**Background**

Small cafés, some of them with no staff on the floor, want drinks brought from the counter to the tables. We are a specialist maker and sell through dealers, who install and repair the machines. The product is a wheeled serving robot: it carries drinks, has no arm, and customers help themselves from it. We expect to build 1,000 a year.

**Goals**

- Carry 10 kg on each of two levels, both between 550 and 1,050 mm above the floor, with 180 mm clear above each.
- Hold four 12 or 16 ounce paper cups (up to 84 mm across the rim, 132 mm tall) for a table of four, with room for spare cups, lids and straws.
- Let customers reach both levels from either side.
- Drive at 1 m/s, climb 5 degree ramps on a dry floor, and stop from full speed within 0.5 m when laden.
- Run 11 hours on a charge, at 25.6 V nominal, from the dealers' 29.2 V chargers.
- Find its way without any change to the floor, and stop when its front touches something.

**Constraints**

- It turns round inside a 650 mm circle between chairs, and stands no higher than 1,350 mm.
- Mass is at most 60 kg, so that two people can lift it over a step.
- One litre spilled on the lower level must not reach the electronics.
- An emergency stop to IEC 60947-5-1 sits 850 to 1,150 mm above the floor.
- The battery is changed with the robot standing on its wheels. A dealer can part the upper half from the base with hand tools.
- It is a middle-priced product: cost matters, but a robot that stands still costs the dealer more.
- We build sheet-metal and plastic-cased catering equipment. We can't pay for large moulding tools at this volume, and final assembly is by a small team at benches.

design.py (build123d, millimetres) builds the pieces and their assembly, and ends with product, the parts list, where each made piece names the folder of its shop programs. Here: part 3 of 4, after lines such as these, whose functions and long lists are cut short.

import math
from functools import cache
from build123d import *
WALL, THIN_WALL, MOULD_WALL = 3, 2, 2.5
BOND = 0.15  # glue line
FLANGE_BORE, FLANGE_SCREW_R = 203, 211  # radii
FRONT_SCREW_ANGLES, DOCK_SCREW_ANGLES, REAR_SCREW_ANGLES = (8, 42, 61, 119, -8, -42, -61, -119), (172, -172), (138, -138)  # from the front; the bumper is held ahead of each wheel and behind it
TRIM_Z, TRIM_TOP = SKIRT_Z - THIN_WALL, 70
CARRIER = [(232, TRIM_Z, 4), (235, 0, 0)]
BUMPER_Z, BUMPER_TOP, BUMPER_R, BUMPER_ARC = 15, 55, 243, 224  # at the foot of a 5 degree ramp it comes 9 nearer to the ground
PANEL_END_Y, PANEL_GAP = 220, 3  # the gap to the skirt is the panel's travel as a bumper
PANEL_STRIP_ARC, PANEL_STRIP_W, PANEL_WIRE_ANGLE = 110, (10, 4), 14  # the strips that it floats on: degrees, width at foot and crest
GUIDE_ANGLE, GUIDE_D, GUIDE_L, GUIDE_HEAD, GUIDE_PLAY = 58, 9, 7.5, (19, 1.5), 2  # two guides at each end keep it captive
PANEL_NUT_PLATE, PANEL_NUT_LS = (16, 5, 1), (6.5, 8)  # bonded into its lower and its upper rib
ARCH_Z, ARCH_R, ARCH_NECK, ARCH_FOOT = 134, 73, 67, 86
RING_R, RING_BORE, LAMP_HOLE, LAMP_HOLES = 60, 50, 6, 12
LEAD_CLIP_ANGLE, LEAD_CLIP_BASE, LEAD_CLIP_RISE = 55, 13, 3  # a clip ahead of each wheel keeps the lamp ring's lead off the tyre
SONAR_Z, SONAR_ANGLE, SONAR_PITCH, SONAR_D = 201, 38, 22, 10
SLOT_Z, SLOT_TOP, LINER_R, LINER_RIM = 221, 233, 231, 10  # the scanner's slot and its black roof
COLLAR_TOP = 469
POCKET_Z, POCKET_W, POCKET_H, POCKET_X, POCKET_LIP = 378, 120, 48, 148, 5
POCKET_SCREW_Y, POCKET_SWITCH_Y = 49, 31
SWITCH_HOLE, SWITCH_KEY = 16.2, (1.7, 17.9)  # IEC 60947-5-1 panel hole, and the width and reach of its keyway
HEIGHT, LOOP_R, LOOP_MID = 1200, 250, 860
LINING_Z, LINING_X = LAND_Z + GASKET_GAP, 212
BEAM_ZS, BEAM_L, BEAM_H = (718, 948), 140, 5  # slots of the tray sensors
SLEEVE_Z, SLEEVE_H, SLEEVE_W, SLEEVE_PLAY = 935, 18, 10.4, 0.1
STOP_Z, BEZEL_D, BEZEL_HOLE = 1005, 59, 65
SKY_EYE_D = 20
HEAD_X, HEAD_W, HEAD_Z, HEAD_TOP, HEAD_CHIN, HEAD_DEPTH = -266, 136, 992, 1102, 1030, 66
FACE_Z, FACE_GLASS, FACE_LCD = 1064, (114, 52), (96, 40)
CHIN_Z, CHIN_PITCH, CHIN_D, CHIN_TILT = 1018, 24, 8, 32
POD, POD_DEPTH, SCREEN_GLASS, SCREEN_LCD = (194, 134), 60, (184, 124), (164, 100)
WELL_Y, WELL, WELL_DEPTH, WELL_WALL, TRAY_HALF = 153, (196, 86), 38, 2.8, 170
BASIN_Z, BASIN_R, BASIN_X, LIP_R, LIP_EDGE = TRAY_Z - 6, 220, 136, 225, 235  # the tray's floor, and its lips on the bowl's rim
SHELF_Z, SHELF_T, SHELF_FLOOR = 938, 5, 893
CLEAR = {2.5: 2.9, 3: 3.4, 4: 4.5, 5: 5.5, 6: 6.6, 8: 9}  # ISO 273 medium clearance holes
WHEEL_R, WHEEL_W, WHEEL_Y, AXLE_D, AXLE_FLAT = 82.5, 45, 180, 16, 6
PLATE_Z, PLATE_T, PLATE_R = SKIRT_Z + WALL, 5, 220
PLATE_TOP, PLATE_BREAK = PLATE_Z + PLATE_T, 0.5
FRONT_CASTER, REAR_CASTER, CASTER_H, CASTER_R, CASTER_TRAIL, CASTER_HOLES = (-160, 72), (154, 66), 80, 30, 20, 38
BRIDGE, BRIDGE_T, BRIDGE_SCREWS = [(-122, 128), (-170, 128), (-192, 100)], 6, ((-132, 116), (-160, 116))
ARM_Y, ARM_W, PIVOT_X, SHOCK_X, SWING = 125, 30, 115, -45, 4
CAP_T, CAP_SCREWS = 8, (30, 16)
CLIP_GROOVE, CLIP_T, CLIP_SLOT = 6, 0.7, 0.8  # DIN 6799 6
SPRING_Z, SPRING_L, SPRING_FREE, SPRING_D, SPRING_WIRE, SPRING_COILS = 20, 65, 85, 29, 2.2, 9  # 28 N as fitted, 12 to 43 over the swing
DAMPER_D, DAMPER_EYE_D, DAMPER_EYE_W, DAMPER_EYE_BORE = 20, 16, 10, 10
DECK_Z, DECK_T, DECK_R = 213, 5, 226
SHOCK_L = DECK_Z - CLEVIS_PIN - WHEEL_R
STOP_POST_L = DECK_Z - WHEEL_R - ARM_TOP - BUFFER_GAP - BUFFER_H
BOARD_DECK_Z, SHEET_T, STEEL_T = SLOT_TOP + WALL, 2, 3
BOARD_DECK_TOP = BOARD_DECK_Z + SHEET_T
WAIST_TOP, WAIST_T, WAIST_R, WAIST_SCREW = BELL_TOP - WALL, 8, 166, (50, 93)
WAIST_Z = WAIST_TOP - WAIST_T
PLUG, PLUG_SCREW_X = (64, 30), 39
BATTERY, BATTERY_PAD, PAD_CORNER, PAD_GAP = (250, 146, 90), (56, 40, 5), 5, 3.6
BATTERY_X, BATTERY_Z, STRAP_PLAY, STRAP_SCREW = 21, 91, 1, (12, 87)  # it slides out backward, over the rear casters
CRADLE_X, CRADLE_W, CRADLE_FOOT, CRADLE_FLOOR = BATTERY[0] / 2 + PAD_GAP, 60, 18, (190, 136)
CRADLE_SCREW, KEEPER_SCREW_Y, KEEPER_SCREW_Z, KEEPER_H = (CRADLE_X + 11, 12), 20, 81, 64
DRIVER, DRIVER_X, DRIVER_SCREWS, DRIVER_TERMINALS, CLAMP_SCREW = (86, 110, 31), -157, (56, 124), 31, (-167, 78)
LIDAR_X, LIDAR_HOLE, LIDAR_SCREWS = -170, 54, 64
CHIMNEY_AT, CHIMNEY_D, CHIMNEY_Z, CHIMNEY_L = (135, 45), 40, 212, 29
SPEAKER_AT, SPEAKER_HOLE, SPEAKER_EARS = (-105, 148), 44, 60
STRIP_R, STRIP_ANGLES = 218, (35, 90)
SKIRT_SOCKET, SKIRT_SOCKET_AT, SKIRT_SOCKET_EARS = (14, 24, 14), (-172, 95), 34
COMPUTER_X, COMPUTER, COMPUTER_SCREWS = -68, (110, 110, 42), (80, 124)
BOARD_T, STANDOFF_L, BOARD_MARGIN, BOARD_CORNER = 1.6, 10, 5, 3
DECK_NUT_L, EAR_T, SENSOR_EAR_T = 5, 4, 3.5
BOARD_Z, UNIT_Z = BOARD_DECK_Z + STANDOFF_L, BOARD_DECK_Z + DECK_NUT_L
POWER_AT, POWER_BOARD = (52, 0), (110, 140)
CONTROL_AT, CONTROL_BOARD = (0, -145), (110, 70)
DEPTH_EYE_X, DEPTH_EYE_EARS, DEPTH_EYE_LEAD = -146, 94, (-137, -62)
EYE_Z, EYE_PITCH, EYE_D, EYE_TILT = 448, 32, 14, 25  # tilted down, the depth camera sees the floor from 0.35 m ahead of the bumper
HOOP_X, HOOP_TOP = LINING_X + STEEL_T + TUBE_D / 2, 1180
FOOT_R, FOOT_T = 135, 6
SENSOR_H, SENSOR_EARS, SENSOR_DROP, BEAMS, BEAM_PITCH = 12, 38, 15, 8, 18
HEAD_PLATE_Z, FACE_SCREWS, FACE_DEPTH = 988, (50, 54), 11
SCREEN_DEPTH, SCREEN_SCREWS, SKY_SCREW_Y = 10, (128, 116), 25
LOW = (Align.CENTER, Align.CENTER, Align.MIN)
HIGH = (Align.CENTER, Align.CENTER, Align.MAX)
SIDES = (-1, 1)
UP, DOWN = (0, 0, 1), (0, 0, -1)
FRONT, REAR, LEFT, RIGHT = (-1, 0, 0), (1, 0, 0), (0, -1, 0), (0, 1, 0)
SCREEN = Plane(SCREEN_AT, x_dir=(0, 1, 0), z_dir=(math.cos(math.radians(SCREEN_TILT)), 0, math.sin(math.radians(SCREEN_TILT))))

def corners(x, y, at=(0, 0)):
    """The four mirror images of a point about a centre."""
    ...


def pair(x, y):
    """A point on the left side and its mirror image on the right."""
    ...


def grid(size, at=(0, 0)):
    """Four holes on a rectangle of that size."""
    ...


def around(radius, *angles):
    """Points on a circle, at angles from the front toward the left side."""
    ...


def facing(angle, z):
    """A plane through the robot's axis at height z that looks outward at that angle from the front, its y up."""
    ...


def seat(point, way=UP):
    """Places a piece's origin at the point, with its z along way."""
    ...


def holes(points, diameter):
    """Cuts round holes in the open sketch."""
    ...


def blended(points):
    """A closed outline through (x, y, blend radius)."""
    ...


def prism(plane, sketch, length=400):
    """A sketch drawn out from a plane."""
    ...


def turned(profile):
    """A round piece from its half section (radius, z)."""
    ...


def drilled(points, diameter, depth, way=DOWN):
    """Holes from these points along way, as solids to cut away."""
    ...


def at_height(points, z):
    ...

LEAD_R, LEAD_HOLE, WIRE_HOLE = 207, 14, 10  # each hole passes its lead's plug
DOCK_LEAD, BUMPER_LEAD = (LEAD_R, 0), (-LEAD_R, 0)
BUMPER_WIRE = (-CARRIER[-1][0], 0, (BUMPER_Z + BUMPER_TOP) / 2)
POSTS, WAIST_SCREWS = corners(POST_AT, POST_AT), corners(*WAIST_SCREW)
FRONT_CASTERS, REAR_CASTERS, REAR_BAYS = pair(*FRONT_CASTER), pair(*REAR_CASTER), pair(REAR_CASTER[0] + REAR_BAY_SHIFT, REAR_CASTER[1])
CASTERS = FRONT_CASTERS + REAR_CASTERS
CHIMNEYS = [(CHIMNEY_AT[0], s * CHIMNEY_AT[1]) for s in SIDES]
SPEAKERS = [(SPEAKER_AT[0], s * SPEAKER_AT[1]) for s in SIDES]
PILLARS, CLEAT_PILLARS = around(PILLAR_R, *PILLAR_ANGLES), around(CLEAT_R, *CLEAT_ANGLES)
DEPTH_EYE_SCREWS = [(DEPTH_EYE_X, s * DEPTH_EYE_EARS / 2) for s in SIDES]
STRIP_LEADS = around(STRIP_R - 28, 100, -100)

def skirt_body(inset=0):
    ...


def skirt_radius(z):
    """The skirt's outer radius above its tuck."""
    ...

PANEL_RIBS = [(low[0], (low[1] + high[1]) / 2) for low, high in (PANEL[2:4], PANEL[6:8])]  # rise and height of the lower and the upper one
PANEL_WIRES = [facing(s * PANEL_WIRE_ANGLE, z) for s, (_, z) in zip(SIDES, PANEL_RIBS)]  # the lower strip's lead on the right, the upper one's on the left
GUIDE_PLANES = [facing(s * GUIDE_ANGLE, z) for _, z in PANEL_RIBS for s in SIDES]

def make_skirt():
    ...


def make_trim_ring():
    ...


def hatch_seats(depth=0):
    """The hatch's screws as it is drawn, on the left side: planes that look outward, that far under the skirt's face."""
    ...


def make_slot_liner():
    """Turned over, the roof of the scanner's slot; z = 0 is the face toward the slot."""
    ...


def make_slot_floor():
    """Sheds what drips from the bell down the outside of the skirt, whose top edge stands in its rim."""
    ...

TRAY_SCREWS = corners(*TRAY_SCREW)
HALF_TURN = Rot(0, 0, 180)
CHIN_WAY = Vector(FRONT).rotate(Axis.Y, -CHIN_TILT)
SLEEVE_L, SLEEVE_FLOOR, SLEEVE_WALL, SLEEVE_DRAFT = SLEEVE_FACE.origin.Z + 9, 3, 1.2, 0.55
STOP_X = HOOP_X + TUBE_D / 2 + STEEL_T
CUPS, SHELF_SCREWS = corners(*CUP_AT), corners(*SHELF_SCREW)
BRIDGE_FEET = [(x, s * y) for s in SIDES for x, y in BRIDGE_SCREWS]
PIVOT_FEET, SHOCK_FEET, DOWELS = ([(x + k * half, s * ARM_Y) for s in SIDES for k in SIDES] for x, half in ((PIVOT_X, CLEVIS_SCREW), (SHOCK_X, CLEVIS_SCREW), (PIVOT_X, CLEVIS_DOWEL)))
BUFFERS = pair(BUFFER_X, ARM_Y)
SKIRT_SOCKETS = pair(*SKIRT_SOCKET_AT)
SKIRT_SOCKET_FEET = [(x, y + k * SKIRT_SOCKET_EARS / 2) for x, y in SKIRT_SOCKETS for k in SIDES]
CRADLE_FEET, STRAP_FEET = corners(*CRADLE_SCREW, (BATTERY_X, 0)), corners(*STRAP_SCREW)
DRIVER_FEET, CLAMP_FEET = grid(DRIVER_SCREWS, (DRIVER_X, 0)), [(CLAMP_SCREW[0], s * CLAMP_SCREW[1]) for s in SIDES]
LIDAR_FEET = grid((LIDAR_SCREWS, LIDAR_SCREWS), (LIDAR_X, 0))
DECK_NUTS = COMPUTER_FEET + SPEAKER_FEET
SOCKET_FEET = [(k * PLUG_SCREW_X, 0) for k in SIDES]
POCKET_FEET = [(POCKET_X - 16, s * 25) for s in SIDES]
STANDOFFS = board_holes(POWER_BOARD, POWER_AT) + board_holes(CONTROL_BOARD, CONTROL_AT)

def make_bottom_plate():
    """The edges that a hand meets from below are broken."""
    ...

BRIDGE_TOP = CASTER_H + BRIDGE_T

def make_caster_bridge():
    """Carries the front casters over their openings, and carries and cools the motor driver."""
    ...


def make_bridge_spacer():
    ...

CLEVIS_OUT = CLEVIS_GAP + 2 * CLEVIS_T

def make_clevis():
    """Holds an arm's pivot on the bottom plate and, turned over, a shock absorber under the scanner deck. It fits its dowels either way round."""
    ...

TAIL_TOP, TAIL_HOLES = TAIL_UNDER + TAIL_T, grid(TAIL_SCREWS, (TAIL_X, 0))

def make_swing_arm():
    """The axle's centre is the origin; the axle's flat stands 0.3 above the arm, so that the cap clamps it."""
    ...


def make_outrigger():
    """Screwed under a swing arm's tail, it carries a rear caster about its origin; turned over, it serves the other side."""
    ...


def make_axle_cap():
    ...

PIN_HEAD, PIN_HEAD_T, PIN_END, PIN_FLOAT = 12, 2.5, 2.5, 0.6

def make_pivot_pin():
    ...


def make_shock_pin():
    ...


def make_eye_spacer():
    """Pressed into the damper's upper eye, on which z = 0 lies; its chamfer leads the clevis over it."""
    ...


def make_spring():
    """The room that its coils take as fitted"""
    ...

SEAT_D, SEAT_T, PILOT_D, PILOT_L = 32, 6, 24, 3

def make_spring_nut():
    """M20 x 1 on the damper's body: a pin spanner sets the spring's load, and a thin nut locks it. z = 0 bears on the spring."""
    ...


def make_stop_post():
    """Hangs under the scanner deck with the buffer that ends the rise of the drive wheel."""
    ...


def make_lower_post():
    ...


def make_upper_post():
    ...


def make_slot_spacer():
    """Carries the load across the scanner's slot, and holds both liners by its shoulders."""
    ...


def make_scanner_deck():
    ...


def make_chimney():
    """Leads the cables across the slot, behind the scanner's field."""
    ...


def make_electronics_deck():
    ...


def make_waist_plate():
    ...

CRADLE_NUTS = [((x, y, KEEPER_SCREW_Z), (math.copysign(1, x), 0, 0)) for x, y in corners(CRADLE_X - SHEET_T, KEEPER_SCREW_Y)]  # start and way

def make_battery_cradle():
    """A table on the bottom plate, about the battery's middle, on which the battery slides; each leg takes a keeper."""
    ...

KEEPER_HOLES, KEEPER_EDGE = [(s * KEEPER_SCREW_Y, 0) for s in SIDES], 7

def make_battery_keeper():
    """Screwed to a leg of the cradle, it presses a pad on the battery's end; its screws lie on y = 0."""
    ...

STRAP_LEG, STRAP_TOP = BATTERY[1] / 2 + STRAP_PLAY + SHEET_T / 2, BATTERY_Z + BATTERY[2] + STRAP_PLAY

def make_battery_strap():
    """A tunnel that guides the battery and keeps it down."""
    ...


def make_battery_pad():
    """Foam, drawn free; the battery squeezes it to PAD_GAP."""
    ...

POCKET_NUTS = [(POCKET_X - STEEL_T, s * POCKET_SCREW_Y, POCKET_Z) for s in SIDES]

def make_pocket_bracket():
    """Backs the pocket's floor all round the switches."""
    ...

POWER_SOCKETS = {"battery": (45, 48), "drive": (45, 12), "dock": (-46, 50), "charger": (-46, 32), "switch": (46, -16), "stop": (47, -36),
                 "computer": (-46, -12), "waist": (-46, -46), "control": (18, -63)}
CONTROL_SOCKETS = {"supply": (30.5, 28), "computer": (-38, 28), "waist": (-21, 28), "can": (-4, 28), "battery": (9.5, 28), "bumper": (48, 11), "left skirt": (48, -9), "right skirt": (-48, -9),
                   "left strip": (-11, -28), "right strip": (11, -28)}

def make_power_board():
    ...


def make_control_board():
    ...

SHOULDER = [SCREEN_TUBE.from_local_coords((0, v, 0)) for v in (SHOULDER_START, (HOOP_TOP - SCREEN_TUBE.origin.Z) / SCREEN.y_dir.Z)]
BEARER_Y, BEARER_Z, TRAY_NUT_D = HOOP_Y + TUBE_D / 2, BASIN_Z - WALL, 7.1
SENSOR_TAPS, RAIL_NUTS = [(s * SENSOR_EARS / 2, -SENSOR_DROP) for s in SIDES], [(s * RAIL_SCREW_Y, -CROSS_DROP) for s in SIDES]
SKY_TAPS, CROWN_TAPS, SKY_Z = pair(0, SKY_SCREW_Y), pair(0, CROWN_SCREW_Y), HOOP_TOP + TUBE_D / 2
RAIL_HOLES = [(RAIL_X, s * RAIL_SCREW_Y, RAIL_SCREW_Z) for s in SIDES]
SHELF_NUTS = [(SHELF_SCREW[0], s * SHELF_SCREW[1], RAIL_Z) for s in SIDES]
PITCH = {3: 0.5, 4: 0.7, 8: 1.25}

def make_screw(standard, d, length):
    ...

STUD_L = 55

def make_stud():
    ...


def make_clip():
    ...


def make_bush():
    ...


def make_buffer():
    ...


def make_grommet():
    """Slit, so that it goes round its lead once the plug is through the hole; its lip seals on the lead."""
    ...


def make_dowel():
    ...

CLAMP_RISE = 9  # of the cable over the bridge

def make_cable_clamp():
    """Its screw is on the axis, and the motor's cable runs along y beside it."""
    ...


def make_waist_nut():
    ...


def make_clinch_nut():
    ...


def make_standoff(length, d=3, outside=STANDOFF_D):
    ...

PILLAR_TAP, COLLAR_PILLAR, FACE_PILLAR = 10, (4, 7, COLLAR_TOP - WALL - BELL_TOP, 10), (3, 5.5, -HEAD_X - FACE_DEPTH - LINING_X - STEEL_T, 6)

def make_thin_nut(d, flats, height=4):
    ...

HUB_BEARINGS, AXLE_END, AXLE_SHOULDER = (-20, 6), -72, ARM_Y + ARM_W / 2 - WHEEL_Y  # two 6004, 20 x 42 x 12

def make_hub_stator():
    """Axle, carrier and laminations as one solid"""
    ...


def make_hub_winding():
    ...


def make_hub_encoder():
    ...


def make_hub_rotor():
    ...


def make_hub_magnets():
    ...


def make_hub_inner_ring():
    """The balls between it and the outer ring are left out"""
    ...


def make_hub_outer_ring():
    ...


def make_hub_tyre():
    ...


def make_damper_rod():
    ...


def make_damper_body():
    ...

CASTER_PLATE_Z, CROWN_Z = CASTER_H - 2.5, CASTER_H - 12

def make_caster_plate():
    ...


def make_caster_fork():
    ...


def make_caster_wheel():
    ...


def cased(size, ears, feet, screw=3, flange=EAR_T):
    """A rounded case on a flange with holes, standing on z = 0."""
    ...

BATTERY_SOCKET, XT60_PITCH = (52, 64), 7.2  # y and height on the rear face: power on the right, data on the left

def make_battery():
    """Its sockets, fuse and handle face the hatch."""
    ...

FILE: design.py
@cache
def make_motor_driver():
    """Finned, with its supply and CAN terminals along the top of its rear edge."""
    length, width, height = DRIVER
    with BuildPart() as driver:
        add(cased((length, width, height - 6), (length, DRIVER_SCREWS[1] + 12), grid(DRIVER_SCREWS), 4))
        with Locations((DRIVER_TERMINALS, 0, 0)):
            Box(16, width - 4, height, align=LOW)
        with Locations((-10, 0, 0)), GridLocations(0, 8, 1, 12):
            Box(length - 30, 2, height, align=LOW)
    return driver.part


@cache
def make_scanner():
    """Hangs under the deck, with its head up in the slot."""
    with BuildPart() as scanner:
        add(Rot(180, 0, 0) * cased((54, 54, 33), (LIDAR_SCREWS + 10, LIDAR_SCREWS + 10), grid((LIDAR_SCREWS, LIDAR_SCREWS))))
        Cone(25, 23.5, SLOT_TOP + 2 - DECK_Z, align=LOW)
    return scanner.part


COMPUTER_PORTS = {name: (COMPUTER[0] / 2 - 9, 15 * k - 45) for k, name in enumerate(("left speaker", "camera", "control", "scanner", "waist", "supply", "right speaker"))}


@cache
def make_computer():
    with BuildPart() as computer:
        add(cased(COMPUTER, (COMPUTER_SCREWS[0] + 14, COMPUTER_SCREWS[1] + 12), grid(COMPUTER_SCREWS)))
        with BuildSketch(Plane.XY.offset(COMPUTER[2])):
            with Locations((-12, 0)):
                Circle(36)
                Circle(12, mode=Mode.SUBTRACT)
                with PolarLocations(24, 9):
                    Rectangle(30, 3, rotation=25, mode=Mode.SUBTRACT)
        extrude(amount=-8, mode=Mode.SUBTRACT)
        with Locations(*at_height(COMPUTER_PORTS.values(), COMPUTER[2])):
            Box(9, 12, 10, align=LOW)
    return computer.part


SPEAKER_H = 22


@cache
def make_speaker():
    with BuildPart() as speaker:
        with BuildSketch():
            SlotOverall(SPEAKER_EARS + 10, 10)
            holes([(k * SPEAKER_EARS / 2, 0) for k in SIDES], CLEAR[3])
        extrude(amount=EAR_T)
        add(turned([(0, 0), (26, 0), (26, EAR_T), (15, 12), (15, SPEAKER_H), (0, SPEAKER_H)]))
        Cone(21, 8, 7, align=LOW, mode=Mode.SUBTRACT)
    return speaker.part


@cache
def make_depth_camera():
    """Its face leans out over its foot, and its three eyes look down ahead."""
    back, face = 9.5, Plane((-4.5, 0, EYE_Z - WAIST_TOP), x_dir=RIGHT, z_dir=Vector(FRONT).rotate(Axis.Y, -EYE_TILT))
    low, high = sorted((face.from_local_coords((0, s * 10)) for s in SIDES), key=lambda p: p.Z)
    with BuildPart() as camera:
        with BuildSketch():
            RectangleRounded(12, DEPTH_EYE_EARS + 12, 3)
            holes(pair(0, DEPTH_EYE_EARS / 2), CLEAR[4])
        extrude(amount=EAR_T)
        with BuildSketch(Plane.XZ):
            add(blended([(back, 0, 0), (back, high.Z + 3, 2), (high.X, high.Z, 1), (low.X, low.Z, 0), (low.X, 0, 0)]))
        extrude(amount=EYE_PITCH + 8, both=True)
        add(drilled([face.from_local_coords((k * EYE_PITCH, 0)) for k in (-1, 0, 1)], EYE_D, 2, face.z_dir))
    return camera.part


@cache
def make_ceiling_camera():
    """Hangs by its ears under z = 0, and looks up through its plate and the crown."""
    with BuildPart() as camera:
        add(Rot(180, 0, 0) * cased((32, 32, 18), (20, 2 * SKY_SCREW_Y + 10), SKY_TAPS, 2.5, SENSOR_EAR_T))
        Cylinder(SKY_EYE_D / 2 - 0.4, HEIGHT + 1.5 - SKY_Z, align=LOW)
    return camera.part


SENSOR_CASE = (60, 10)  # width and depth


@cache
def make_tray_sensor():
    """A thin bar in front of the hoops, as long as its window, and a case between them. The outer beams cross the cups in their wells."""
    with BuildPart() as sensor:
        with Locations((0, 0, -0.2)):
            Box(BEAM_L, SENSOR_H, STEEL_T - 0.4, align=HIGH)
            Box(SENSOR_CASE[0], SENSOR_H, SENSOR_CASE[1], align=LOW)
        with BuildSketch():
            with Locations((0, -SENSOR_DROP / 2)):
                RectangleRounded(SENSOR_EARS + 10, SENSOR_DROP + 10, 3)
            holes(SENSOR_TAPS, CLEAR[2.5])
        extrude(amount=SENSOR_EAR_T)
        with Locations((0, 0, 0.2 - STEEL_T)), GridLocations(BEAM_PITCH, 0, BEAMS, 1):
            Cylinder(2, 1, mode=Mode.SUBTRACT)
    return sensor.part


def display(glass, blend, thickness, panel, depth):
    """A cover glass on z = 0, with its panel behind."""
    with BuildPart() as unit:
        with BuildSketch():
            RectangleRounded(*glass, blend)
        extrude(amount=thickness)
        with BuildSketch():
            RectangleRounded(*panel, 2)
        extrude(amount=-depth)
    return unit.part


SCREEN_LEAD = (0, -43, -SCREEN_DEPTH - 3)


@cache
def make_face_display():
    return display(FACE_GLASS, 13, 2, FACE_LCD, FACE_DEPTH)


@cache
def make_touch_screen():
    with BuildPart() as screen:
        add(display(SCREEN_GLASS, 10, 3, SCREEN_LCD, SCREEN_DEPTH - 1))
        with Locations(SCREEN_LEAD):
            Box(22, 14, 8, align=(Align.CENTER, Align.MIN, Align.CENTER))
    return screen.part


CHIN = Plane((HEAD_X + (HEAD_CHIN - CHIN_Z) * math.tan(math.radians(CHIN_TILT)) + MOULD_WALL / 2 / -CHIN_WAY.X, 0, CHIN_Z), x_dir=RIGHT, z_dir=CHIN_WAY).offset(-MOULD_WALL / 2 - BOND)
RANGE_SENSOR = (2 * CHIN_PITCH + 22, 14, 10)


@cache
def make_range_sensor():
    """A stereo depth camera inside the chin: two eyes and a projector. It sees table tops from 0.2 m ahead, where its field is 620 wide."""
    with BuildPart() as sensor:
        Box(*RANGE_SENSOR, align=HIGH)
        add(drilled([(k * CHIN_PITCH, 0, 0) for k in (-1, 0, 1)], CHIN_D, MOULD_WALL + BOND, UP))
    return sensor.part


SONAR_BACK = skirt_radius(SONAR_Z) - 15


@cache
def make_sonar():
    with BuildPart() as sonar:
        Box(SONAR_PITCH + 18, 14, 4, align=LOW)
        add(drilled([(k * SONAR_PITCH / 2, 0, 0) for k in SIDES], SONAR_D, 14.6, UP))
    return sonar.part


@cache
def make_lamp_ring():
    """Flexible ring of lamps, stuck to the inside of the skirt behind its holes."""
    with BuildSketch() as outline:
        Circle(RING_R + 1)
        Circle(RING_BORE - 1, mode=Mode.SUBTRACT)
    with BuildPart() as ring:
        add(prism(facing(90, ARCH_Z), outline.sketch))
        add(skirt_body(WALL + BOND), mode=Mode.INTERSECT)
        add(skirt_body(WALL + BOND + 2), mode=Mode.SUBTRACT)
    return ring.part


STRIP_H = 2.8


@cache
def make_light_strip():
    with BuildPart() as strip:
        with BuildSketch(Plane.XZ):
            with Locations((STRIP_R, STRIP_H / 2)):
                Rectangle(10, STRIP_H)
        revolve(axis=Axis.Z, revolution_arc=STRIP_ANGLES[1] - STRIP_ANGLES[0])
    return strip.part


def carrier_radius(z):
    (r0, z0, _), (r1, z1, _) = CARRIER
    return r0 + (r1 - r0) * (z - z0) / (z1 - z0)


@cache
def make_bumper():
    with BuildPart() as bumper:
        with BuildSketch(Plane.XZ.rotated((0, 0, 180 - BUMPER_ARC / 2))):
            add(blended([(carrier_radius(BUMPER_Z) + BOND, BUMPER_Z, 0), (BUMPER_R, BUMPER_Z, 5), (BUMPER_R, BUMPER_TOP, 5), (carrier_radius(BUMPER_TOP) + BOND, BUMPER_TOP, 0)]))
        revolve(axis=Axis.Z, revolution_arc=BUMPER_ARC)
    return bumper.part


def panel_strip(rise, z):
    """Fills a rib of the front panel, with adhesive film on both faces."""
    half = [(0, PANEL_STRIP_W[0] / 2), (PANEL_GAP + rise - BOND, PANEL_STRIP_W[1] / 2)]
    with BuildPart() as strip:
        with BuildSketch(Plane.XZ.rotated((0, 0, 180 - PANEL_STRIP_ARC / 2))):
            Polygon(*[(skirt_radius(z + s * v) + u, z + s * v) for s in SIDES for u, v in half[::-s]], align=None)
        revolve(axis=Axis.Z, revolution_arc=PANEL_STRIP_ARC)
    return strip.part


@cache
def make_lower_panel_switch():
    return panel_strip(*PANEL_RIBS[0])


@cache
def make_panel_switch():
    """Closes after half of the panel's travel."""
    return panel_strip(*PANEL_RIBS[1])


@cache
def make_skirt_socket():
    """Hangs under the scanner deck, and takes the plug of one side of the skirt from below."""
    with BuildPart() as socket:
        add(Rot(180, 0, 0) * cased(SKIRT_SOCKET, (10, SKIRT_SOCKET_EARS + 10), pair(0, SKIRT_SOCKET_EARS / 2)))
    return socket.part


DOCK_AT, DOCK_EAR = (FLANGE_SCREW_R, 0), 3

@cache
def make_dock_contacts():
    with BuildPart() as dock:
        with BuildSketch(Plane.XY.offset(TRIM_Z)):
            with Locations(DOCK_AT):
                RectangleRounded(15, 70, 3)
            holes(around(FLANGE_SCREW_R, *DOCK_SCREW_ANGLES), CLEAR[4])
        extrude(amount=-DOCK_EAR)
        with Locations((*DOCK_AT, TRIM_Z)):
            Box(15, 46, 26, align=HIGH)
        with Locations(*[(DOCK_AT[0] + 9, s * 12, TRIM_Z - 17) for s in SIDES]):
            Box(5, 16, 12)
    return dock.part


PANEL_THREAD = 14


STOP_DEPTH, BREAKER = 20, (19, 30, 35)


@cache
def make_stop_button():
    with BuildPart() as button:
        add(turned([(0, -STOP_DEPTH), (7, -STOP_DEPTH), (7, -PANEL_THREAD), (8, -PANEL_THREAD), (8, 0), (11, 0), (11, 2), (8, 2), (8, 7), (15, 7), (15, 13), (10, 15.5), (0, 16)]))
        Box(SWITCH_KEY[0] - 0.2, SWITCH_KEY[1] - SWITCH_HOLE / 2 - 0.2, MOULD_WALL + STEEL_T - 0.5, align=(Align.CENTER, Align.MIN, Align.MAX))
    return button.part


@cache
def make_main_breaker():
    """Pulled out, it parts the battery from all else; it trips before the battery's fuse, and is pushed in again."""
    with BuildPart() as breaker:
        Box(*BREAKER, align=HIGH)
        add(turned([(0, 0), (6, 0), (6, PANEL_THREAD), (3.5, PANEL_THREAD), (3.5, 24), (5.2, 25), (5.2, 33), (4, 34), (0, 34)]))
    return breaker.part


@cache
def make_power_switch():
    return turned([(0, -28), (7, -28), (7, -PANEL_THREAD), (8, -PANEL_THREAD), (8, 0), (9.5, 0), (9, 2), (6.5, 2), (6.5, 1.2), (6, 1.2), (6, 3.5), (0, 3.5)])


@cache
def make_charging_socket():
    return turned([(0, -28), (5, -28), (5, -PANEL_THREAD), (8, -PANEL_THREAD), (8, 0), (9.5, 0), (9.5, 2), (8, 2), (8, 8), (6.5, 8), (6.5, -4), (0, -4)])


SOCKET_DROP, HOOD_H, PLUG_NOSE = 18, 22, (36, 12, 8)
PLUG_EARS = (2 * PLUG_SCREW_X + 10, 20)


@cache
def make_waist_socket():
    """Hangs under the waist plate, on which z = 0 lies, and looks up through it."""
    with BuildPart() as socket:
        add(Rot(180, 0, 0) * cased((*PLUG, SOCKET_DROP), PLUG_EARS, SOCKET_FEET))
        with BuildSketch():
            RectangleRounded(*PLUG, 4)
        extrude(amount=WAIST_T - 0.5)
        with Locations((0, 0, WAIST_T)):
            Box(*[v + 0.6 for v in PLUG_NOSE], align=HIGH, mode=Mode.SUBTRACT)
    return socket.part


@cache
def make_waist_plug():
    """Stands on the foot plate, and mates as the loop is set down."""
    with BuildPart() as plug:
        add(cased((*PLUG, HOOD_H), PLUG_EARS, SOCKET_FEET))
        with BuildSketch():
            RectangleRounded(*PLUG, 4)
        extrude(amount=-FOOT_T)
        with Locations((0, 0, -FOOT_T)):
            Box(*PLUG_NOSE, align=HIGH)
    return plug.part


# ---------------------------------------------------------------- what it carries
TIN_X, TIN_H, WELL_FLOOR = 47, 72, BASIN_Z - WELL_DEPTH


@cache
def make_paper_cup():
    return turned([(0, 0), (29, 0), (40, 128), (42, 129), (42, 132), (39, 132), (28, 4), (0, 4)])


@cache
def make_tin():
    return turned([(0, 0), (31, 0), (39, TIN_H), (38, TIN_H), (30.1, 1), (0, 1)])


@cache
def make_cup_stack():
    """Twelve nested cups as one solid"""
    rims = [p for k in range(12) for p in ((40.5 + k / 2, 110 + 9 * k), (42.5 + k / 2, 114 + 9 * k))]
    return turned([(0, 0), (26, 0), *rims, (46, 213), (30, 120), (0, 120)])


@cache
def make_straws():
    with BuildPart() as straws:
        Cylinder(24, 6, align=LOW)
        for radius, count, lean in ((0, 1, 0), (7, 6, 3.5), (14, 11, 7), (20.5, 17, 10.5)):
            for k in range(count):
                add(Rot(0, 0, 360 * k / count) * Pos(radius, 0, 1) * Rot(0, lean, 0) * Solid.make_cylinder(3, 106))
    return straws.part


# ---------------------------------------------------------------- where the copies stand
BOTH = (Pos(), HALF_TURN)
ACROSS = Rot(0, 0, 90)
SHOCK_TOP = WHEEL_R + SHOCK_L


def over(points, z):
    return [Pos(x, y, z) for x, y in points]


def under(points, z):
    return [seat((x, y, z), DOWN) for x, y in points]


def on(place, points, z=0, turn=Pos()):
    """Seats at points (x, y) of another place."""
    return [place * Pos(x, y, z) * turn for x, y in points]


def outboard(x, y, z, x_dir=REAR):
    """A place on the left and on the right side, each with its z outward."""
    return [Plane((x, s * y, z), x_dir=x_dir, z_dir=(0, s, 0)).location for s in SIDES]


def flanking(x, z, half_gap):
    """Two places at each swing arm, back to back along y."""
    return [seat((x, s * ARM_Y + k * half_gap, z), (0, k, 0)) for s in SIDES for k in SIDES]


def rearward(x, z):
    return Plane((x, 0, z), x_dir=RIGHT, z_dir=REAR).location


FLIP = Rot(180, 0, 0)
HUBS = outboard(0, WHEEL_Y, WHEEL_R, UP)
ARMS, SHOCKS = ([Pos(x, s * ARM_Y, WHEEL_R) for s in SIDES] for x in (0, SHOCK_X))
PIVOT_PINS = outboard(PIVOT_X, ARM_Y + CLEVIS_OUT / 2, WHEEL_R) + outboard(SHOCK_X, ARM_Y + CLEVIS_OUT / 2, SHOCK_TOP)
SHOCK_PINS = outboard(SHOCK_X, ARM_Y + ARM_W / 2, WHEEL_R)
CLIPS = [pin * Pos(0, 0, -grip - PIN_FLOAT - CLIP_T - 0.05) for pins, grip in ((PIVOT_PINS, CLEVIS_OUT), (SHOCK_PINS, ARM_W)) for pin in pins]
CLEVISES = [Pos(x, s * ARM_Y, z) * turn * ACROSS for x, z, turn in ((PIVOT_X, PLATE_TOP, Pos()), (SHOCK_X, DECK_Z, FLIP)) for s in SIDES]
OUTRIGGERS = [Pos(x, y, CASTER_H + BRIDGE_T / 2) * turn for (x, y), turn in zip(REAR_CASTERS, (FLIP, Pos()))]
CRADLE = Pos(BATTERY_X, 0, 0)
KEEPERS = [CRADLE * turn * rearward(CRADLE_X, KEEPER_SCREW_Z) for turn in reversed(BOTH)]
PADS = [at * Pos(0, KEEPER_H - KEEPER_EDGE - BATTERY_PAD[1] / 2 - 2, 0) * FLIP for at in KEEPERS]
PANEL_NUTS = [plane.offset(skirt_radius(plane.origin.Z) + PANEL_GAP + PANEL_RIBS[k // 2][0] - 2 * BOND).location * FLIP for k, plane in enumerate(GUIDE_PLANES)]
GUIDES = [at * Pos(0, 0, PANEL_NUT_LS[k // 2] + GUIDE_L) for k, at in enumerate(PANEL_NUTS)]
HATCH_SEATS = [ACROSS * plane.location for plane in hatch_seats()]
CROSS_PLATES = [turn * rearward(LINING_X, z) for turn in BOTH for z in BEAM_ZS]
HEAD_PLATE, FACE = (HALF_TURN * rearward(x, FACE_Z) for x in (LINING_X, -HEAD_X))
SCREEN_PLATE = SCREEN.offset(-SCREEN_DEPTH - STEEL_T).location
SLEEVES = [Plane((i * HOOP_X, j * BEARER_Y, SLEEVE_Z), x_dir=(i, 0, 0), z_dir=(0, j, 0)).location for j in SIDES for i in SIDES]
STOP_PLATE_AT, BEZEL_AT, STOP_AT = (rearward(STOP_X + rise, STOP_Z) for rise in (-STEEL_T, 0, MOULD_WALL))
POCKET_FACE, POCKET_BACK = rearward(POCKET_X + MOULD_WALL, POCKET_Z), rearward(POCKET_X, POCKET_Z)
SONARS = [facing(s * SONAR_ANGLE, SONAR_Z).offset(SONAR_BACK) for s in (1, -1)]
LAMP_LEAD_Z, SKIRT_DRAFT = ARCH_Z + (RING_R + RING_BORE) / 2, math.degrees(math.atan(skirt_radius(1) - skirt_radius(0)))
LEAD_CLIPS = [facing(s * LEAD_CLIP_ANGLE, LAMP_LEAD_Z).offset(skirt_radius(LAMP_LEAD_Z) - WALL - BOND).location * Rot(SKIRT_DRAFT, 180, 0) for s in (1, -1)]
TINS = corners(TIN_X, WELL_Y)
FOOT_TOP = WAIST_TOP + FOOT_T
GROMMETS = over([DOCK_LEAD, BUMPER_LEAD], PLATE_TOP) + over(STRIP_LEADS, BOARD_DECK_TOP) + over([DEPTH_EYE_LEAD], WAIST_TOP)
CLINCH_NUTS = [*[seat(at, FRONT) for at in POCKET_NUTS], *[at for plate in CROSS_PLATES[1::2] for at in on(plate, RAIL_NUTS, STEEL_T)],
               *[turn * seat((x, y, z - SHEET_T), DOWN) for turn in BOTH for x, y, z in SHELF_NUTS], *[CRADLE * seat(at, -Vector(way)) for at, way in CRADLE_NUTS]]

# Every screw and stud but those of the hatch and the keepers goes in with medium-strength thread locker, of a grade that does not craze ABS.
# The axle caps bridge a gap: their screws are tightened to 4 N m.
CAP, BUTTON, SUNK = "ISO4762", "ISO7380", "ISO10642"
SCREWS = {  # standard, size, length, seats
    "Bridge screw": (BUTTON, 5, 25, over(BRIDGE_FEET, BRIDGE_TOP)),
    "Caster screw": (BUTTON, 5, 8, under([p for at in CASTERS for p in grid((CASTER_HOLES, CASTER_HOLES), at)], CASTER_PLATE_Z)),
    "Pivot screw": (BUTTON, 5, 10, under(PIVOT_FEET, PLATE_Z)),
    "Cap screw": (CAP, 6, 20, [at for arm in ARMS for at in on(arm, grid(CAP_SCREWS), AXLE_FLAT + CAP_T)]),
    "Outrigger screw": (CAP, 6, 16, [at for arm in ARMS for at in on(arm, TAIL_HOLES, TAIL_TOP)]),
    "Shock screw": (SUNK, 5, 10, over(SHOCK_FEET, DECK_Z + DECK_T)),
    "Stop screw": (SUNK, 5, 16, over(BUFFERS, DECK_Z + DECK_T)),
    "Strap screw": (BUTTON, 4, 6, over(STRAP_FEET, PLATE_TOP + SHEET_T)),
    "Cradle screw": (BUTTON, 4, 6, over(CRADLE_FEET, PLATE_TOP + SHEET_T)),
    "Keeper screw": (BUTTON, 4, 8, [at for keeper in KEEPERS for at in on(keeper, KEEPER_HOLES, STEEL_T)]),
    "Hatch screw": (BUTTON, 4, 8, HATCH_SEATS),
    "Guide screw": (BUTTON, 4, 14, [at * Pos(0, 0, GUIDE_HEAD[1]) for at in GUIDES]),
    "Driver screw": (BUTTON, 4, 8, over(DRIVER_FEET + CLAMP_FEET, BRIDGE_TOP + EAR_T)),
    "Post screw": (BUTTON, 8, 20, under(POSTS, PLATE_Z)),
    "Scanner screw": (BUTTON, 3, 8, under(LIDAR_FEET, DECK_Z - EAR_T)),
    "Harness screw": (BUTTON, 3, 8, under(SKIRT_SOCKET_FEET, DECK_Z - EAR_T)),
    "Board screw": (BUTTON, 3, 6, over(STANDOFFS, BOARD_Z + BOARD_T)),
    "Deck screw": (BUTTON, 3, 8, over(DECK_NUTS, UNIT_Z + EAR_T)),
    "Waist screw": (CAP, 8, 20, over(POSTS, WAIST_TOP)),
    "Socket screw": (BUTTON, 3, 10, under(SOCKET_FEET, WAIST_Z - EAR_T)),
    "Plug screw": (BUTTON, 3, 8, over(SOCKET_FEET, FOOT_TOP + EAR_T)),
    "Bracket screw": (BUTTON, 4, 10, under(POCKET_FEET, WAIST_Z - STEEL_T)),
    "Skirt screw": (BUTTON, 4, 10, under(around(FLANGE_SCREW_R, *REAR_SCREW_ANGLES), TRIM_Z)),
    "Carrier screw": (BUTTON, 4, 12, under(around(FLANGE_SCREW_R, *FRONT_SCREW_ANGLES), TRIM_Z - WALL)),
    "Dock screw": (BUTTON, 4, 12, under(around(FLANGE_SCREW_R, *DOCK_SCREW_ANGLES), TRIM_Z - DOCK_EAR)),
    "Camera screw": (BUTTON, 4, 12, over(DEPTH_EYE_SCREWS, WAIST_TOP + EAR_T)),
    "Pocket screw": (BUTTON, 4, 8, on(POCKET_FACE, [(s * POCKET_SCREW_Y, 0) for s in SIDES])),
    "Foot screw": (CAP, 8, 20, over(WAIST_SCREWS, FOOT_TOP)),
    "Sensor screw": (BUTTON, 2.5, 6, [at for plate in CROSS_PLATES for at in on(plate, SENSOR_TAPS, STEEL_T + SENSOR_EAR_T)] + under(SKY_TAPS, SKY_Z - SENSOR_EAR_T)),
    "Crown screw": (BUTTON, 3, 6, under(CROWN_TAPS, SKY_Z - WALL)),
    "Collar screw": (BUTTON, 4, 10, over(PILLARS, COLLAR_TOP)),
    "Cleat screw": (BUTTON, 4, 10, over(CLEAT_PILLARS, COLLAR_TOP + WALL)),
    "Shell screw": (CAP, 3, 8, [at * Pos(0, 0, SLEEVE_FLOOR) for at in SLEEVES]),
    "Face screw": (BUTTON, 3, 8, on(HEAD_PLATE, grid(FACE_SCREWS), 0, FLIP)),
    "Screen screw": (BUTTON, 3, 8, on(SCREEN_PLATE, grid(SCREEN_SCREWS), 0, FLIP)),
    "Tray screw": (BUTTON, 4, 10, over(TRAY_SCREWS, LINING_Z + WALL)),
    "Rail screw": (BUTTON, 4, 10, [turn * seat((x - SHEET_T, y, z), FRONT) for turn in BOTH for x, y, z in RAIL_HOLES]),
    "Shelf screw": (BUTTON, 4, 10, over(SHELF_SCREWS, SHELF_Z)),
}


def screws(name):
    *kind, seats = SCREWS[name]
    return [at * make_screw(*kind) for at in seats]


# ---------------------------------------------------------------- cables
BEND = 3.5  # radius of a cable's bends, in diameters
BOARD_TOP = BOARD_Z + BOARD_T
POWER = {name: (POWER_AT[0] + x, POWER_AT[1] + y, BOARD_TOP) for name, (x, y) in POWER_SOCKETS.items()}
CONTROL = {name: (CONTROL_AT[0] + x, CONTROL_AT[1] + y, BOARD_TOP) for name, (x, y) in CONTROL_SOCKETS.items()}
PORT = {name: (COMPUTER_X + x, y, UNIT_Z + COMPUTER[2] + 10) for name, (x, y) in COMPUTER_PORTS.items()}
DRIVER_TOP, PLUG_TOP = BRIDGE_TOP + DRIVER[2], FOOT_TOP + HOOD_H


def lead(d, *path, colour="black", body="frame"):
    """A cable along a path with rounded corners; it starts on the body named."""
    path = [Vector(p) for p in path]
    ways = [(b - a).normalized() for a, b in zip(path, path[1:])]
    through = [(path[0], ways[0])]
    for corner, before, after in zip(path[1:], ways, ways[1:]):
        setback = BEND * d * math.tan(math.radians(before.get_angle(after)) / 2)
        through += [(corner - before * setback, before), (corner + after * setback, after)]
    through.append((path[-1], ways[-1]))
    return {"d": d, "finish": f"{colour} rubber", "through": [[body if k < 3 else "frame", [round(v, 2) for v in at], [round(v, 4) for v in way]] for k, (at, way) in enumerate(through)]}


def hop(start, level, end, *via):
    """Straight up or down from start to a level, across, and straight on to the end."""
    return [(*start[:2], level), *at_height(via, level), (*end[:2], level), end]


def lane(side, dx, dy, z):
    """A place in a chimney: the left one takes the signals, the right one the power."""
    return (CHIMNEY_AT[0] + dx, side * CHIMNEY_AT[1] + dy, z)


def pocket_lead(start, x, y, level):
    """A service loop from the back of the pocket to x, aside to y and down to a level: it lets the pocket out 100 mm clear of the bell."""
    return [start, (x, start[1], start[2]), (x, y, start[2]), (x, y, level)]


def battery_lead(y, rise):
    """From a socket on the battery's rear face up to a chimney; unplugged, it swings aside to let the battery out."""
    x, z = BATTERY_X + BATTERY[0] / 2 + 3, BATTERY_Z + BATTERY_SOCKET[1]
    return [(x, y, z), (x + 36, y, z), (x + 36, y, rise[2]), rise]


def supply_leads():
    leads, over_battery, poles = [], STRAP_TOP + 6, []
    for k, colour in zip(SIDES, ("black", "red")):
        drive, start, rise = tuple(Vector(POWER["drive"]) + (0, k * XT60_PITCH / 2)), (DRIVER_X + DRIVER_TERMINALS, CHIMNEY_AT[1] + 4 * k, DRIVER_TOP), lane(1, -9, 4 * k, over_battery)
        leads.append(lead(4, start, (*start[:2], over_battery), rise, *hop(rise, 288 - 3 * k, drive), colour=colour))
        poles.append(battery_lead(BATTERY_SOCKET[0] + k * XT60_PITCH / 2, lane(1, 0, 12 * k, 198)))
    minus, plus = (tuple(Vector(POWER["battery"]) + (0, k * XT60_PITCH / 2)) for k in SIDES)
    feed, drain = (pocket_lead((POCKET_X - BREAKER[2], 0, POCKET_Z + k * 7), x, y, level) for k, x, y, level in ((1, 38, 66, 325), (-1, 48, 51.6, 312)))
    leads += [lead(5, *poles[0], *hop(poles[0][-1], 300, minus)), lead(5, *poles[1], (*poles[1][-1][:2], 325), *reversed(feed), colour="red"), lead(5, *drain, (*plus[:2], 312), plus, colour="red")]
    rise, under_battery, aside = lane(1, 12, 0, 190), BATTERY_Z - 7, (LEAD_R - 7, BATTERY[1] / 2 + 15)
    leads.append(lead(5, (*DOCK_LEAD, TRIM_Z), (*DOCK_LEAD, under_battery), (*aside, under_battery), (*aside, rise[2]), rise, *hop(rise, 335, POWER["dock"], (110, 28), (40, 28))))
    for s, name, x, y in ((-1, "switch", 0, -70), (1, "charger", -40, 66)):
        loop = pocket_lead((POCKET_X + MOULD_WALL - 28, s * POCKET_SWITCH_Y, POCKET_Z), x, y, 325)
        leads.append(lead(4, *loop, (*POWER[name][:2], 325), POWER[name]))
    return leads + [lead(4, POWER["computer"], *hop(POWER["computer"], 312, PORT["supply"])), lead(5, POWER["control"], *hop(POWER["control"], 282, CONTROL["supply"]))]


def motor_leads():
    """Phases, Hall sensors and encoder in one cable, from the hollow axle in a free bow between spring and post, through its clamp to the driver."""
    low = BRIDGE_TOP + CLAMP_RISE
    path = ((0, WHEEL_Y + AXLE_END, WHEEL_R), (0, 83, WHEEL_R), (0, 83, 140), (-45, 100, 150), (-100, 102, 135), (DRIVER_X, 135, low), (DRIVER_X, DRIVER[1] / 2, low))
    return [lead(7, *[(x, s * y, z) for x, y, z in path], body=f"{side} arm") for s, side in zip(SIDES, ("left", "right"))]


def skirt_leads():
    """They gather in one plug a side. Their loops let it be plugged, from outside, while the skirt still stands 150 low."""
    def loop(level, side, dy):
        x, y = SKIRT_SOCKET_AT[0], side * (SKIRT_SOCKET_AT[1] + dy)
        return [(x, y, level), (x, y, DECK_Z - SKIRT_SOCKET[2])]

    leads = []
    for side, plane in zip((1, -1), PANEL_WIRES):
        wire = [plane.offset(skirt_radius(plane.origin.Z) + depth).origin for depth in (BOND, -22)]
        leads.append(lead(3, *wire, (wire[1].X, wire[1].Y, 125), *loop(125, side, -5)))
    for s, sonar, clip in zip(SIDES, SONARS, LEAD_CLIPS):
        knee, wall = sonar.offset(-14).origin, [(0, s * y, LAMP_LEAD_Z) for y in (skirt_radius(LAMP_LEAD_Z) - WALL - 2, 218)]
        wall += [tuple((clip * Pos(s * x, 0, LEAD_CLIP_RISE)).position) for x in (10, -16)]
        leads += [lead(3, sonar.origin, knee, (knee.X, knee.Y, 125), *loop(125, s, 5)), lead(3, *wall, (-145, s * 160, 117), *loop(117, s, 0))]
    return leads


def base_leads():
    round_post, scanner, can = (128, -125), lane(-1, -12, 0, 195), lane(-1, -8, 12, 187)
    bumper, gauge, wire_z = lane(-1, 0, -13, 187), lane(-1, 0, 0, 198), BUMPER_WIRE[2]
    terminal = (DRIVER_X + DRIVER_TERMINALS, can[1] - 5, DRIVER_TOP)
    leads = [lead(4, (LIDAR_X + 27, 0, 195), (-110, 0, 195), (-20, scanner[1], 195), scanner, *hop(scanner, 345, PORT["scanner"])),
             lead(4, terminal, (*terminal[:2], can[2]), (70, terminal[1], can[2]), can, *hop(can, 295, CONTROL["can"])),
             lead(3, *battery_lead(-BATTERY_SOCKET[0], gauge), *hop(gauge, 288, CONTROL["battery"], (62, -62))),
             lead(3, (-carrier_radius(wire_z) - BOND, 0, wire_z), (*BUMPER_LEAD, wire_z), (*BUMPER_LEAD, 135), (-125, *bumper[1:]), bumper, *hop(bumper, 268, CONTROL["bumper"], round_post)),
             lead(4, (DEPTH_EYE_X + 5, -EYE_PITCH - 8, EYE_Z), (*DEPTH_EYE_LEAD, EYE_Z), (*DEPTH_EYE_LEAD, 375), (*PORT["camera"][:2], 330), PORT["camera"]),
             lead(4, PORT["control"], *hop(PORT["control"], 312, CONTROL["computer"], (-6, -40)))]
    for s, side, (x, y), speaker, hole in zip(SIDES, ("left", "right"), SKIRT_SOCKETS, SPEAKERS, STRIP_LEADS):
        rise, strip_z, top = lane(-1, 9, 7 * s, 202), SLOT_Z + STRIP_H / 2, (*speaker, UNIT_Z + SPEAKER_H)
        leads += [lead(4, (x + SKIRT_SOCKET[0] / 2, y, rise[2]), (-140, y, rise[2]), (-105, s * 54, rise[2]), (-20, rise[1], rise[2]), rise, *hop(rise, 281 + 4 * s, CONTROL[f"{side} skirt"], round_post)),
                  lead(3, (0, s * STRIP_R, strip_z), (18, s * STRIP_R, strip_z), (*hole, strip_z), *hop(hole, 311 + 41 * s, CONTROL[f"{side} strip"])),
                  lead(3, top, *hop(top, 305, PORT[f"{side} speaker"]))]
    for d, x, end in ((7, -20, PORT["waist"]), (4, 2, CONTROL["waist"]), (4, 12, POWER["waist"]), (3, 22, POWER["stop"])):
        start = (x, 0, WAIST_Z - SOCKET_DROP)
        leads.append(lead(d, start, (x, 0, 365), (*end[:2], 322), end))
    return leads


def loop_leads():
    """From the waist plug along the bowl and up between the hoops. The ties that hold them to the frame are left out"""
    def riser(end, y):
        return [(end * 12, y * 0.6, PLUG_TOP), (end * 12, y * 0.6, 495), (end * 150, y, 512), (end * 208, y, 585)]

    outer, sensor_x, screen = HOOP_X + 7, LINING_X + STEEL_T + 7, [SCREEN.from_local_coords((8, v, SCREEN_LEAD[2])) for v in (SCREEN_LEAD[1] - 14, SCREEN_LEAD[1])]
    chin, stop_x = [CHIN.from_local_coords((16, 0, -RANGE_SENSOR[2] - back)) for back in (34, 0)], STOP_X + MOULD_WALL - STOP_DEPTH + 3
    leads = [lead(5, *riser(1, 20), (outer, 20, 690), (outer, 20, 958), (HOOP_X + 2, 20, 985), (HOOP_X + 2, 20, 1030), (screen[0].X, 8, 1075), *screen),
             lead(3, *riser(1, 8), (outer, 8, 690), (outer, 8, 900), (outer, 0, 957), (stop_x, 0, 982), (stop_x, 0, STOP_Z - 7)),
             lead(4, *riser(-1, 8), (-outer, 8, 690), (-outer, 8, FACE_Z), (HEAD_X + FACE_DEPTH, 8, FACE_Z)),
             lead(4, *riser(-1, 16), (-outer, 16, 690), (-outer, 16, 965), *chin),
             lead(4, *riser(-1, -14), (-outer, -14, 690), (-outer, -14, 1000), (-221, -14, 1098), (-200, -14, 1128), (-SHOULDER[1].X, -14, HOOP_TOP), (-16, -14, HOOP_TOP))]
    for end in SIDES:
        low, high = ((end * sensor_x, y, z - SENSOR_H / 2) for y, z in zip((0, -7), BEAM_ZS))
        leads += [lead(3, *riser(end, 0), (*low[:2], 660), low), lead(3, *riser(end, -7), (end * outer, -7, 690), (end * outer, -7, 860), (*high[:2], 905), high)]
    return leads


# ---------------------------------------------------------------- helpers of the product's lists
def copies(name, *numbers):
    """Names of these copies; of a screw, all unless some are given."""
    return [f"{name}-{k}" for k in numbers or range(1, len(SCREWS[name][3]) + 1)]


def put(names, way=UP, travel=30):
    return {"put": [names] if isinstance(names, str) else names, "from": [round(v, 4) for v in way], "travel": travel}


def group(name, first, *steps):
    return {"group": name, "steps": [{"put": [first]}, *steps]}


def made(name, material, finish, **words):
    return {name: {"folder": name.lower().replace(" ", "_"), "material": material, "finish": finish} | words}


def bought(what, material, **parts):
    """The parts of one bought unit: name = (grams, finish, threads...)."""
    return {name.replace("_", " "): {"bought": what, "material": material, "grams": grams, "finish": finish} | ({"threads": list(threads)} if threads else {})
            for name, (grams, finish, *threads) in parts.items()}


def thread(male, d, z0, z1, at=(0, 0), pitch=None):
    return {"male": male, "d": d, "pitch": pitch or PITCH[d], "from": [*at, z0], "to": [*at, z1]}


def pillar_threads(d, flats, length, stud):
    return thread(True, d, 0, -stud), thread(False, d, length, length - PILLAR_TAP)


def joined(how, host, *guests):
    return [[guest, host, how] for guest in guests]


def halves(k):
    """The two copies on the left (k = 1) or the right side (k = 2)."""
    return 2 * k - 1, 2 * k


def loop_ribs(k):
    return copies("Upright rib", *halves(2 * k - 1), *halves(2 * k)) + copies("Crown rib", *halves(k))


def stator_parts(k):
    return [f"Hub stator-{k}", f"Hub winding-{k}", f"Hub encoder-{k}", *copies("Hub inner ring", *halves(k))]


def rotor_parts(k):
    return [f"Hub rotor-{k}", f"Hub magnets-{k}", f"Hub tyre-{k}", *copies("Hub outer ring", *halves(k))]


def drive_module(k, side, s):
    """Bodies, joints and steps of one rocker with its wheel."""
    y, axis, out = s * ARM_Y, list(RIGHT), (0, s, 0)
    arm, wheel, damper, rod = (f"{side} {word}" for word in ("arm", "wheel", "damper", "rod"))
    cap_screws, tail_screws, caster_screws = (copies(name, *range(4 * n - 3, 4 * n + 1)) for name, n in (("Cap screw", k), ("Outrigger screw", k), ("Caster screw", k + 2)))
    bushes, spacers = copies("Bush", *halves(k)), copies("Eye spacer", *halves(k))
    return {
        "bodies": {arm: [f"Swing arm-{k}", f"Axle cap-{k}", f"Shock pin-{k}", f"Clip-{k + 4}", f"Outrigger-{k}", f"Caster plate-{k + 2}", *bushes, *cap_screws, *tail_screws, *caster_screws, *stator_parts(k)],
                   wheel: rotor_parts(k), damper: [f"Damper body-{k}", f"Spring nut-{k}", f"Lock nut-{k}", *spacers], rod: [f"Damper rod-{k}"]},
        # Nothing locks the arm: the floor sets it, under its wheel and its caster.
        "joints": [{"name": f"{side} suspension", "type": "hinge", "on": "frame", "moves": arm, "at": [PIVOT_X, y, WHEEL_R], "axis": axis, "range": [-SWING, SWING], "holds_by": "load"},
                   {"name": wheel, "type": "hinge", "on": arm, "moves": wheel, "at": [0, s * WHEEL_Y, WHEEL_R], "axis": axis},
                   {"name": f"{side} damper eye", "type": "hinge", "on": "frame", "moves": damper, "at": [SHOCK_X, y, SHOCK_TOP], "axis": axis},
                   {"name": f"{side} damper stroke", "type": "slide", "on": damper, "moves": rod, "at": [SHOCK_X, y, WHEEL_R], "axis": list(UP)}],
        "loops": [{"between": [rod, arm], "at": [SHOCK_X, y, WHEEL_R], "axis": axis}],
        "stops": [{"joint": f"{side} suspension", "at": at, "between": [f"Swing arm-{k}", f"Buffer-{n}"]} for at, n in ((-SWING, k), (SWING, k + 2))],
        "springs": [{"copy": f"Spring-{k}", "from": [rod, [SHOCK_X, y, WHEEL_R + SPRING_Z]], "to": [damper, [SHOCK_X, y, WHEEL_R + SPRING_Z + SPRING_L]]}],
        # The speed is the motor's own; the controller keeps the robot to 1 m/s.
        "drives": [{"joint": wheel, "by": [f"Hub stator-{k}", f"Hub rotor-{k}"], "rated": 8, "peak": 15, "speed": 1200}],
        "joins": joined("press", f"Swing arm-{k}", *bushes) + joined("press", f"Damper body-{k}", *spacers),
        "order": [group(f"{side} drive", f"Swing arm-{k}", put(bushes[0], LEFT, 12), put(bushes[1], RIGHT, 12), put(f"Clevis-{k}", DOWN, 35), put(f"Pivot pin-{k}", out, 52), put(f"Clip-{k}", FRONT, 12),
                        put([f"Damper rod-{k}", f"Damper body-{k}"]), put(f"Shock pin-{k}", out, 40), put(f"Clip-{k + 4}", FRONT, 12), put(f"Spring-{k}", UP, 105), put(f"Spring nut-{k}", UP, 45),
                        put(f"Lock nut-{k}", UP, 45), put(spacers[0], LEFT, 12), put(spacers[1], RIGHT, 12),
                        put(stator_parts(k) + rotor_parts(k), out, 45), put(f"Axle cap-{k}"), put(cap_screws), put(f"Outrigger-{k}", DOWN), put(tail_screws)),
                  put(f"@{side} drive", UP, 120), put(copies("Pivot screw", *halves(k)), DOWN)],
    }


def caster_module(k, carrier, x, y):
    fork, wheel = f"caster fork {k}", f"caster wheel {k}"
    return {"bodies": {fork: [f"Caster fork-{k}"], wheel: [f"Caster wheel-{k}"]},
            "joints": [{"name": f"caster swivel {k}", "type": "hinge", "on": carrier, "moves": fork, "at": [x, y, CROWN_Z], "axis": list(UP)},
                       {"name": wheel, "type": "hinge", "on": fork, "moves": wheel, "at": [x + CASTER_TRAIL, y, CASTER_R], "axis": list(RIGHT)}],
            "order": [put([f"Caster plate-{k}", f"Caster fork-{k}", f"Caster wheel-{k}"], DOWN, 70)]}


def gathered(modules, word):
    return [entry for module in modules for entry in module.get(word, [])]


if __name__ == "__main__":
    assembly = Compound(children=[
        Pos() * make_bottom_plate(),  # Bottom plate-1
        *[at * make_bridge_spacer() for at in over(BRIDGE_FEET, PLATE_TOP)],  # Bridge spacer
        Pos() * make_caster_bridge(),  # Caster bridge-1
        *[at * make_dowel() for at in over(DOWELS, PLATE_Z)],  # Dowel
        *[at * make_caster_plate() for at in over(CASTERS, 0)],  # Caster plate
        *[at * make_caster_fork() for at in over(CASTERS, 0)],  # Caster fork
        *[seat((x + CASTER_TRAIL, y, CASTER_R), RIGHT) * make_caster_wheel() for x, y in CASTERS],  # Caster wheel
        *[at * make_clevis() for at in CLEVISES],  # Clevis
        *[at * make_swing_arm() for at in ARMS],  # Swing arm
        *[at * make_outrigger() for at in OUTRIGGERS],  # Outrigger

        *[at * make_bush() for at in flanking(PIVOT_X, WHEEL_R, ARM_W / 2)],  # Bush
        *[at * Pos(0, 0, AXLE_FLAT) * make_axle_cap() for at in ARMS],  # Axle cap
        *[at * make_pivot_pin() for at in PIVOT_PINS],  # Pivot pin
        *[at * make_shock_pin() for at in SHOCK_PINS],  # Shock pin
        *[at * make_clip() for at in CLIPS],  # Clip
        *[at * make_eye_spacer() for at in flanking(SHOCK_X, SHOCK_TOP, DAMPER_EYE_W / 2)],  # Eye spacer
        *[at * make_damper_rod() for at in SHOCKS],  # Damper rod
        *[at * make_damper_body() for at in SHOCKS],  # Damper body
        *[at * Pos(0, 0, SPRING_Z) * make_spring() for at in SHOCKS],  # Spring
        *[at * Pos(0, 0, SPRING_Z + SPRING_L) * make_spring_nut() for at in SHOCKS],  # Spring nut
        *[at * Pos(0, 0, SPRING_Z + SPRING_L + SEAT_T) * make_thin_nut(DAMPER_D, 30, 10) for at in SHOCKS],  # Lock nut
        *[at * make_stop_post() for at in over(BUFFERS, DECK_Z)],  # Stop post
        *[at * make_buffer() for at in under(BUFFERS, PLATE_TOP) + over(BUFFERS, DECK_Z - STOP_POST_L)],  # Buffer
        *[at * make_hub_stator() for at in HUBS],  # Hub stator
        *[at * make_hub_winding() for at in HUBS],  # Hub winding
        *[at * make_hub_encoder() for at in HUBS],  # Hub encoder
        *[at * Pos(0, 0, z) * make_hub_inner_ring() for at in HUBS for z in HUB_BEARINGS],  # Hub inner ring
        *[at * Pos(0, 0, z) * make_hub_outer_ring() for at in HUBS for z in HUB_BEARINGS],  # Hub outer ring
        *[at * make_hub_rotor() for at in HUBS],  # Hub rotor
        *[at * make_hub_magnets() for at in HUBS],  # Hub magnets
        *[at * make_hub_tyre() for at in HUBS],  # Hub tyre
        CRADLE * make_battery_cradle(),  # Battery cradle-1
        *[at * make_battery_keeper() for at in KEEPERS],  # Battery keeper
        Pos(BATTERY_X, 0, BATTERY_Z) * make_battery(),  # Battery-1
        ACROSS * make_battery_strap(),  # Battery strap-1
        *[at * make_battery_pad() for at in PADS],  # Battery pad
        Pos(DRIVER_X, 0, BRIDGE_TOP) * make_motor_driver(),  # Motor driver-1
        *[at * HALF_TURN * make_cable_clamp() for at in over(CLAMP_FEET, BRIDGE_TOP)],  # Cable clamp
        *[at * make_lower_post() for at in over(POSTS, PLATE_TOP)],  # Lower post
        *[at * make_stud() for at in over(POSTS, (DECK_Z + BOARD_DECK_TOP + STUD_L) / 2)],  # Stud
        Pos() * make_scanner_deck(),  # Scanner deck-1
        Pos(LIDAR_X, 0, DECK_Z) * make_scanner(),  # Scanner-1
        *[at * make_skirt_socket() for at in over(SKIRT_SOCKETS, DECK_Z)],  # Skirt socket
        Pos() * make_slot_floor(),  # Slot floor-1
        Pos(0, 0, SLOT_TOP) * FLIP * make_slot_liner(),  # Slot liner-1
        *[at * make_slot_spacer() for at in over(POSTS, DECK_Z + DECK_T)],  # Slot spacer
        *[at * make_chimney() for at in over(CHIMNEYS, CHIMNEY_Z)],  # Chimney
        *[Pos(0, 0, SLOT_Z) * Rot(0, 0, 180 + a) * make_light_strip() for a in (STRIP_ANGLES[0], -STRIP_ANGLES[1])],  # Light strip
        Pos() * make_electronics_deck(),  # Electronics deck-1
        *[at * make_standoff(STANDOFF_L) for at in over(STANDOFFS, BOARD_DECK_Z)],  # Standoff
        *[at * make_standoff(DECK_NUT_L) for at in over(DECK_NUTS, BOARD_DECK_Z)],  # Deck nut
        *[at * make_grommet() for at in GROMMETS],  # Grommet
        Pos(*POWER_AT, BOARD_Z) * make_power_board(),  # Power board-1
        Pos(*CONTROL_AT, BOARD_Z) * make_control_board(),  # Control board-1
        Pos(COMPUTER_X, 0, UNIT_Z) * make_computer(),  # Computer-1
        *[at * make_speaker() for at in over(SPEAKERS, UNIT_Z)],  # Speaker
        *[at * make_upper_post() for at in over(POSTS, BOARD_DECK_TOP)],  # Upper post
        Pos() * make_waist_plate(),  # Waist plate-1
        *[at * make_waist_nut() for at in under(WAIST_SCREWS, WAIST_Z)],  # Waist nut
        Pos() * make_pocket_bracket(),  # Pocket bracket-1
        Pos(0, 0, WAIST_Z) * make_waist_socket(),  # Waist socket-1
        Pos(0, 0, FOOT_TOP) * make_waist_plug(),  # Waist plug-1
        *[at * make_clinch_nut() for at in CLINCH_NUTS],  # Clinch nut
        Pos() * make_skirt(),  # Skirt-1
        Pos() * make_trim_ring(),  # Trim ring-1
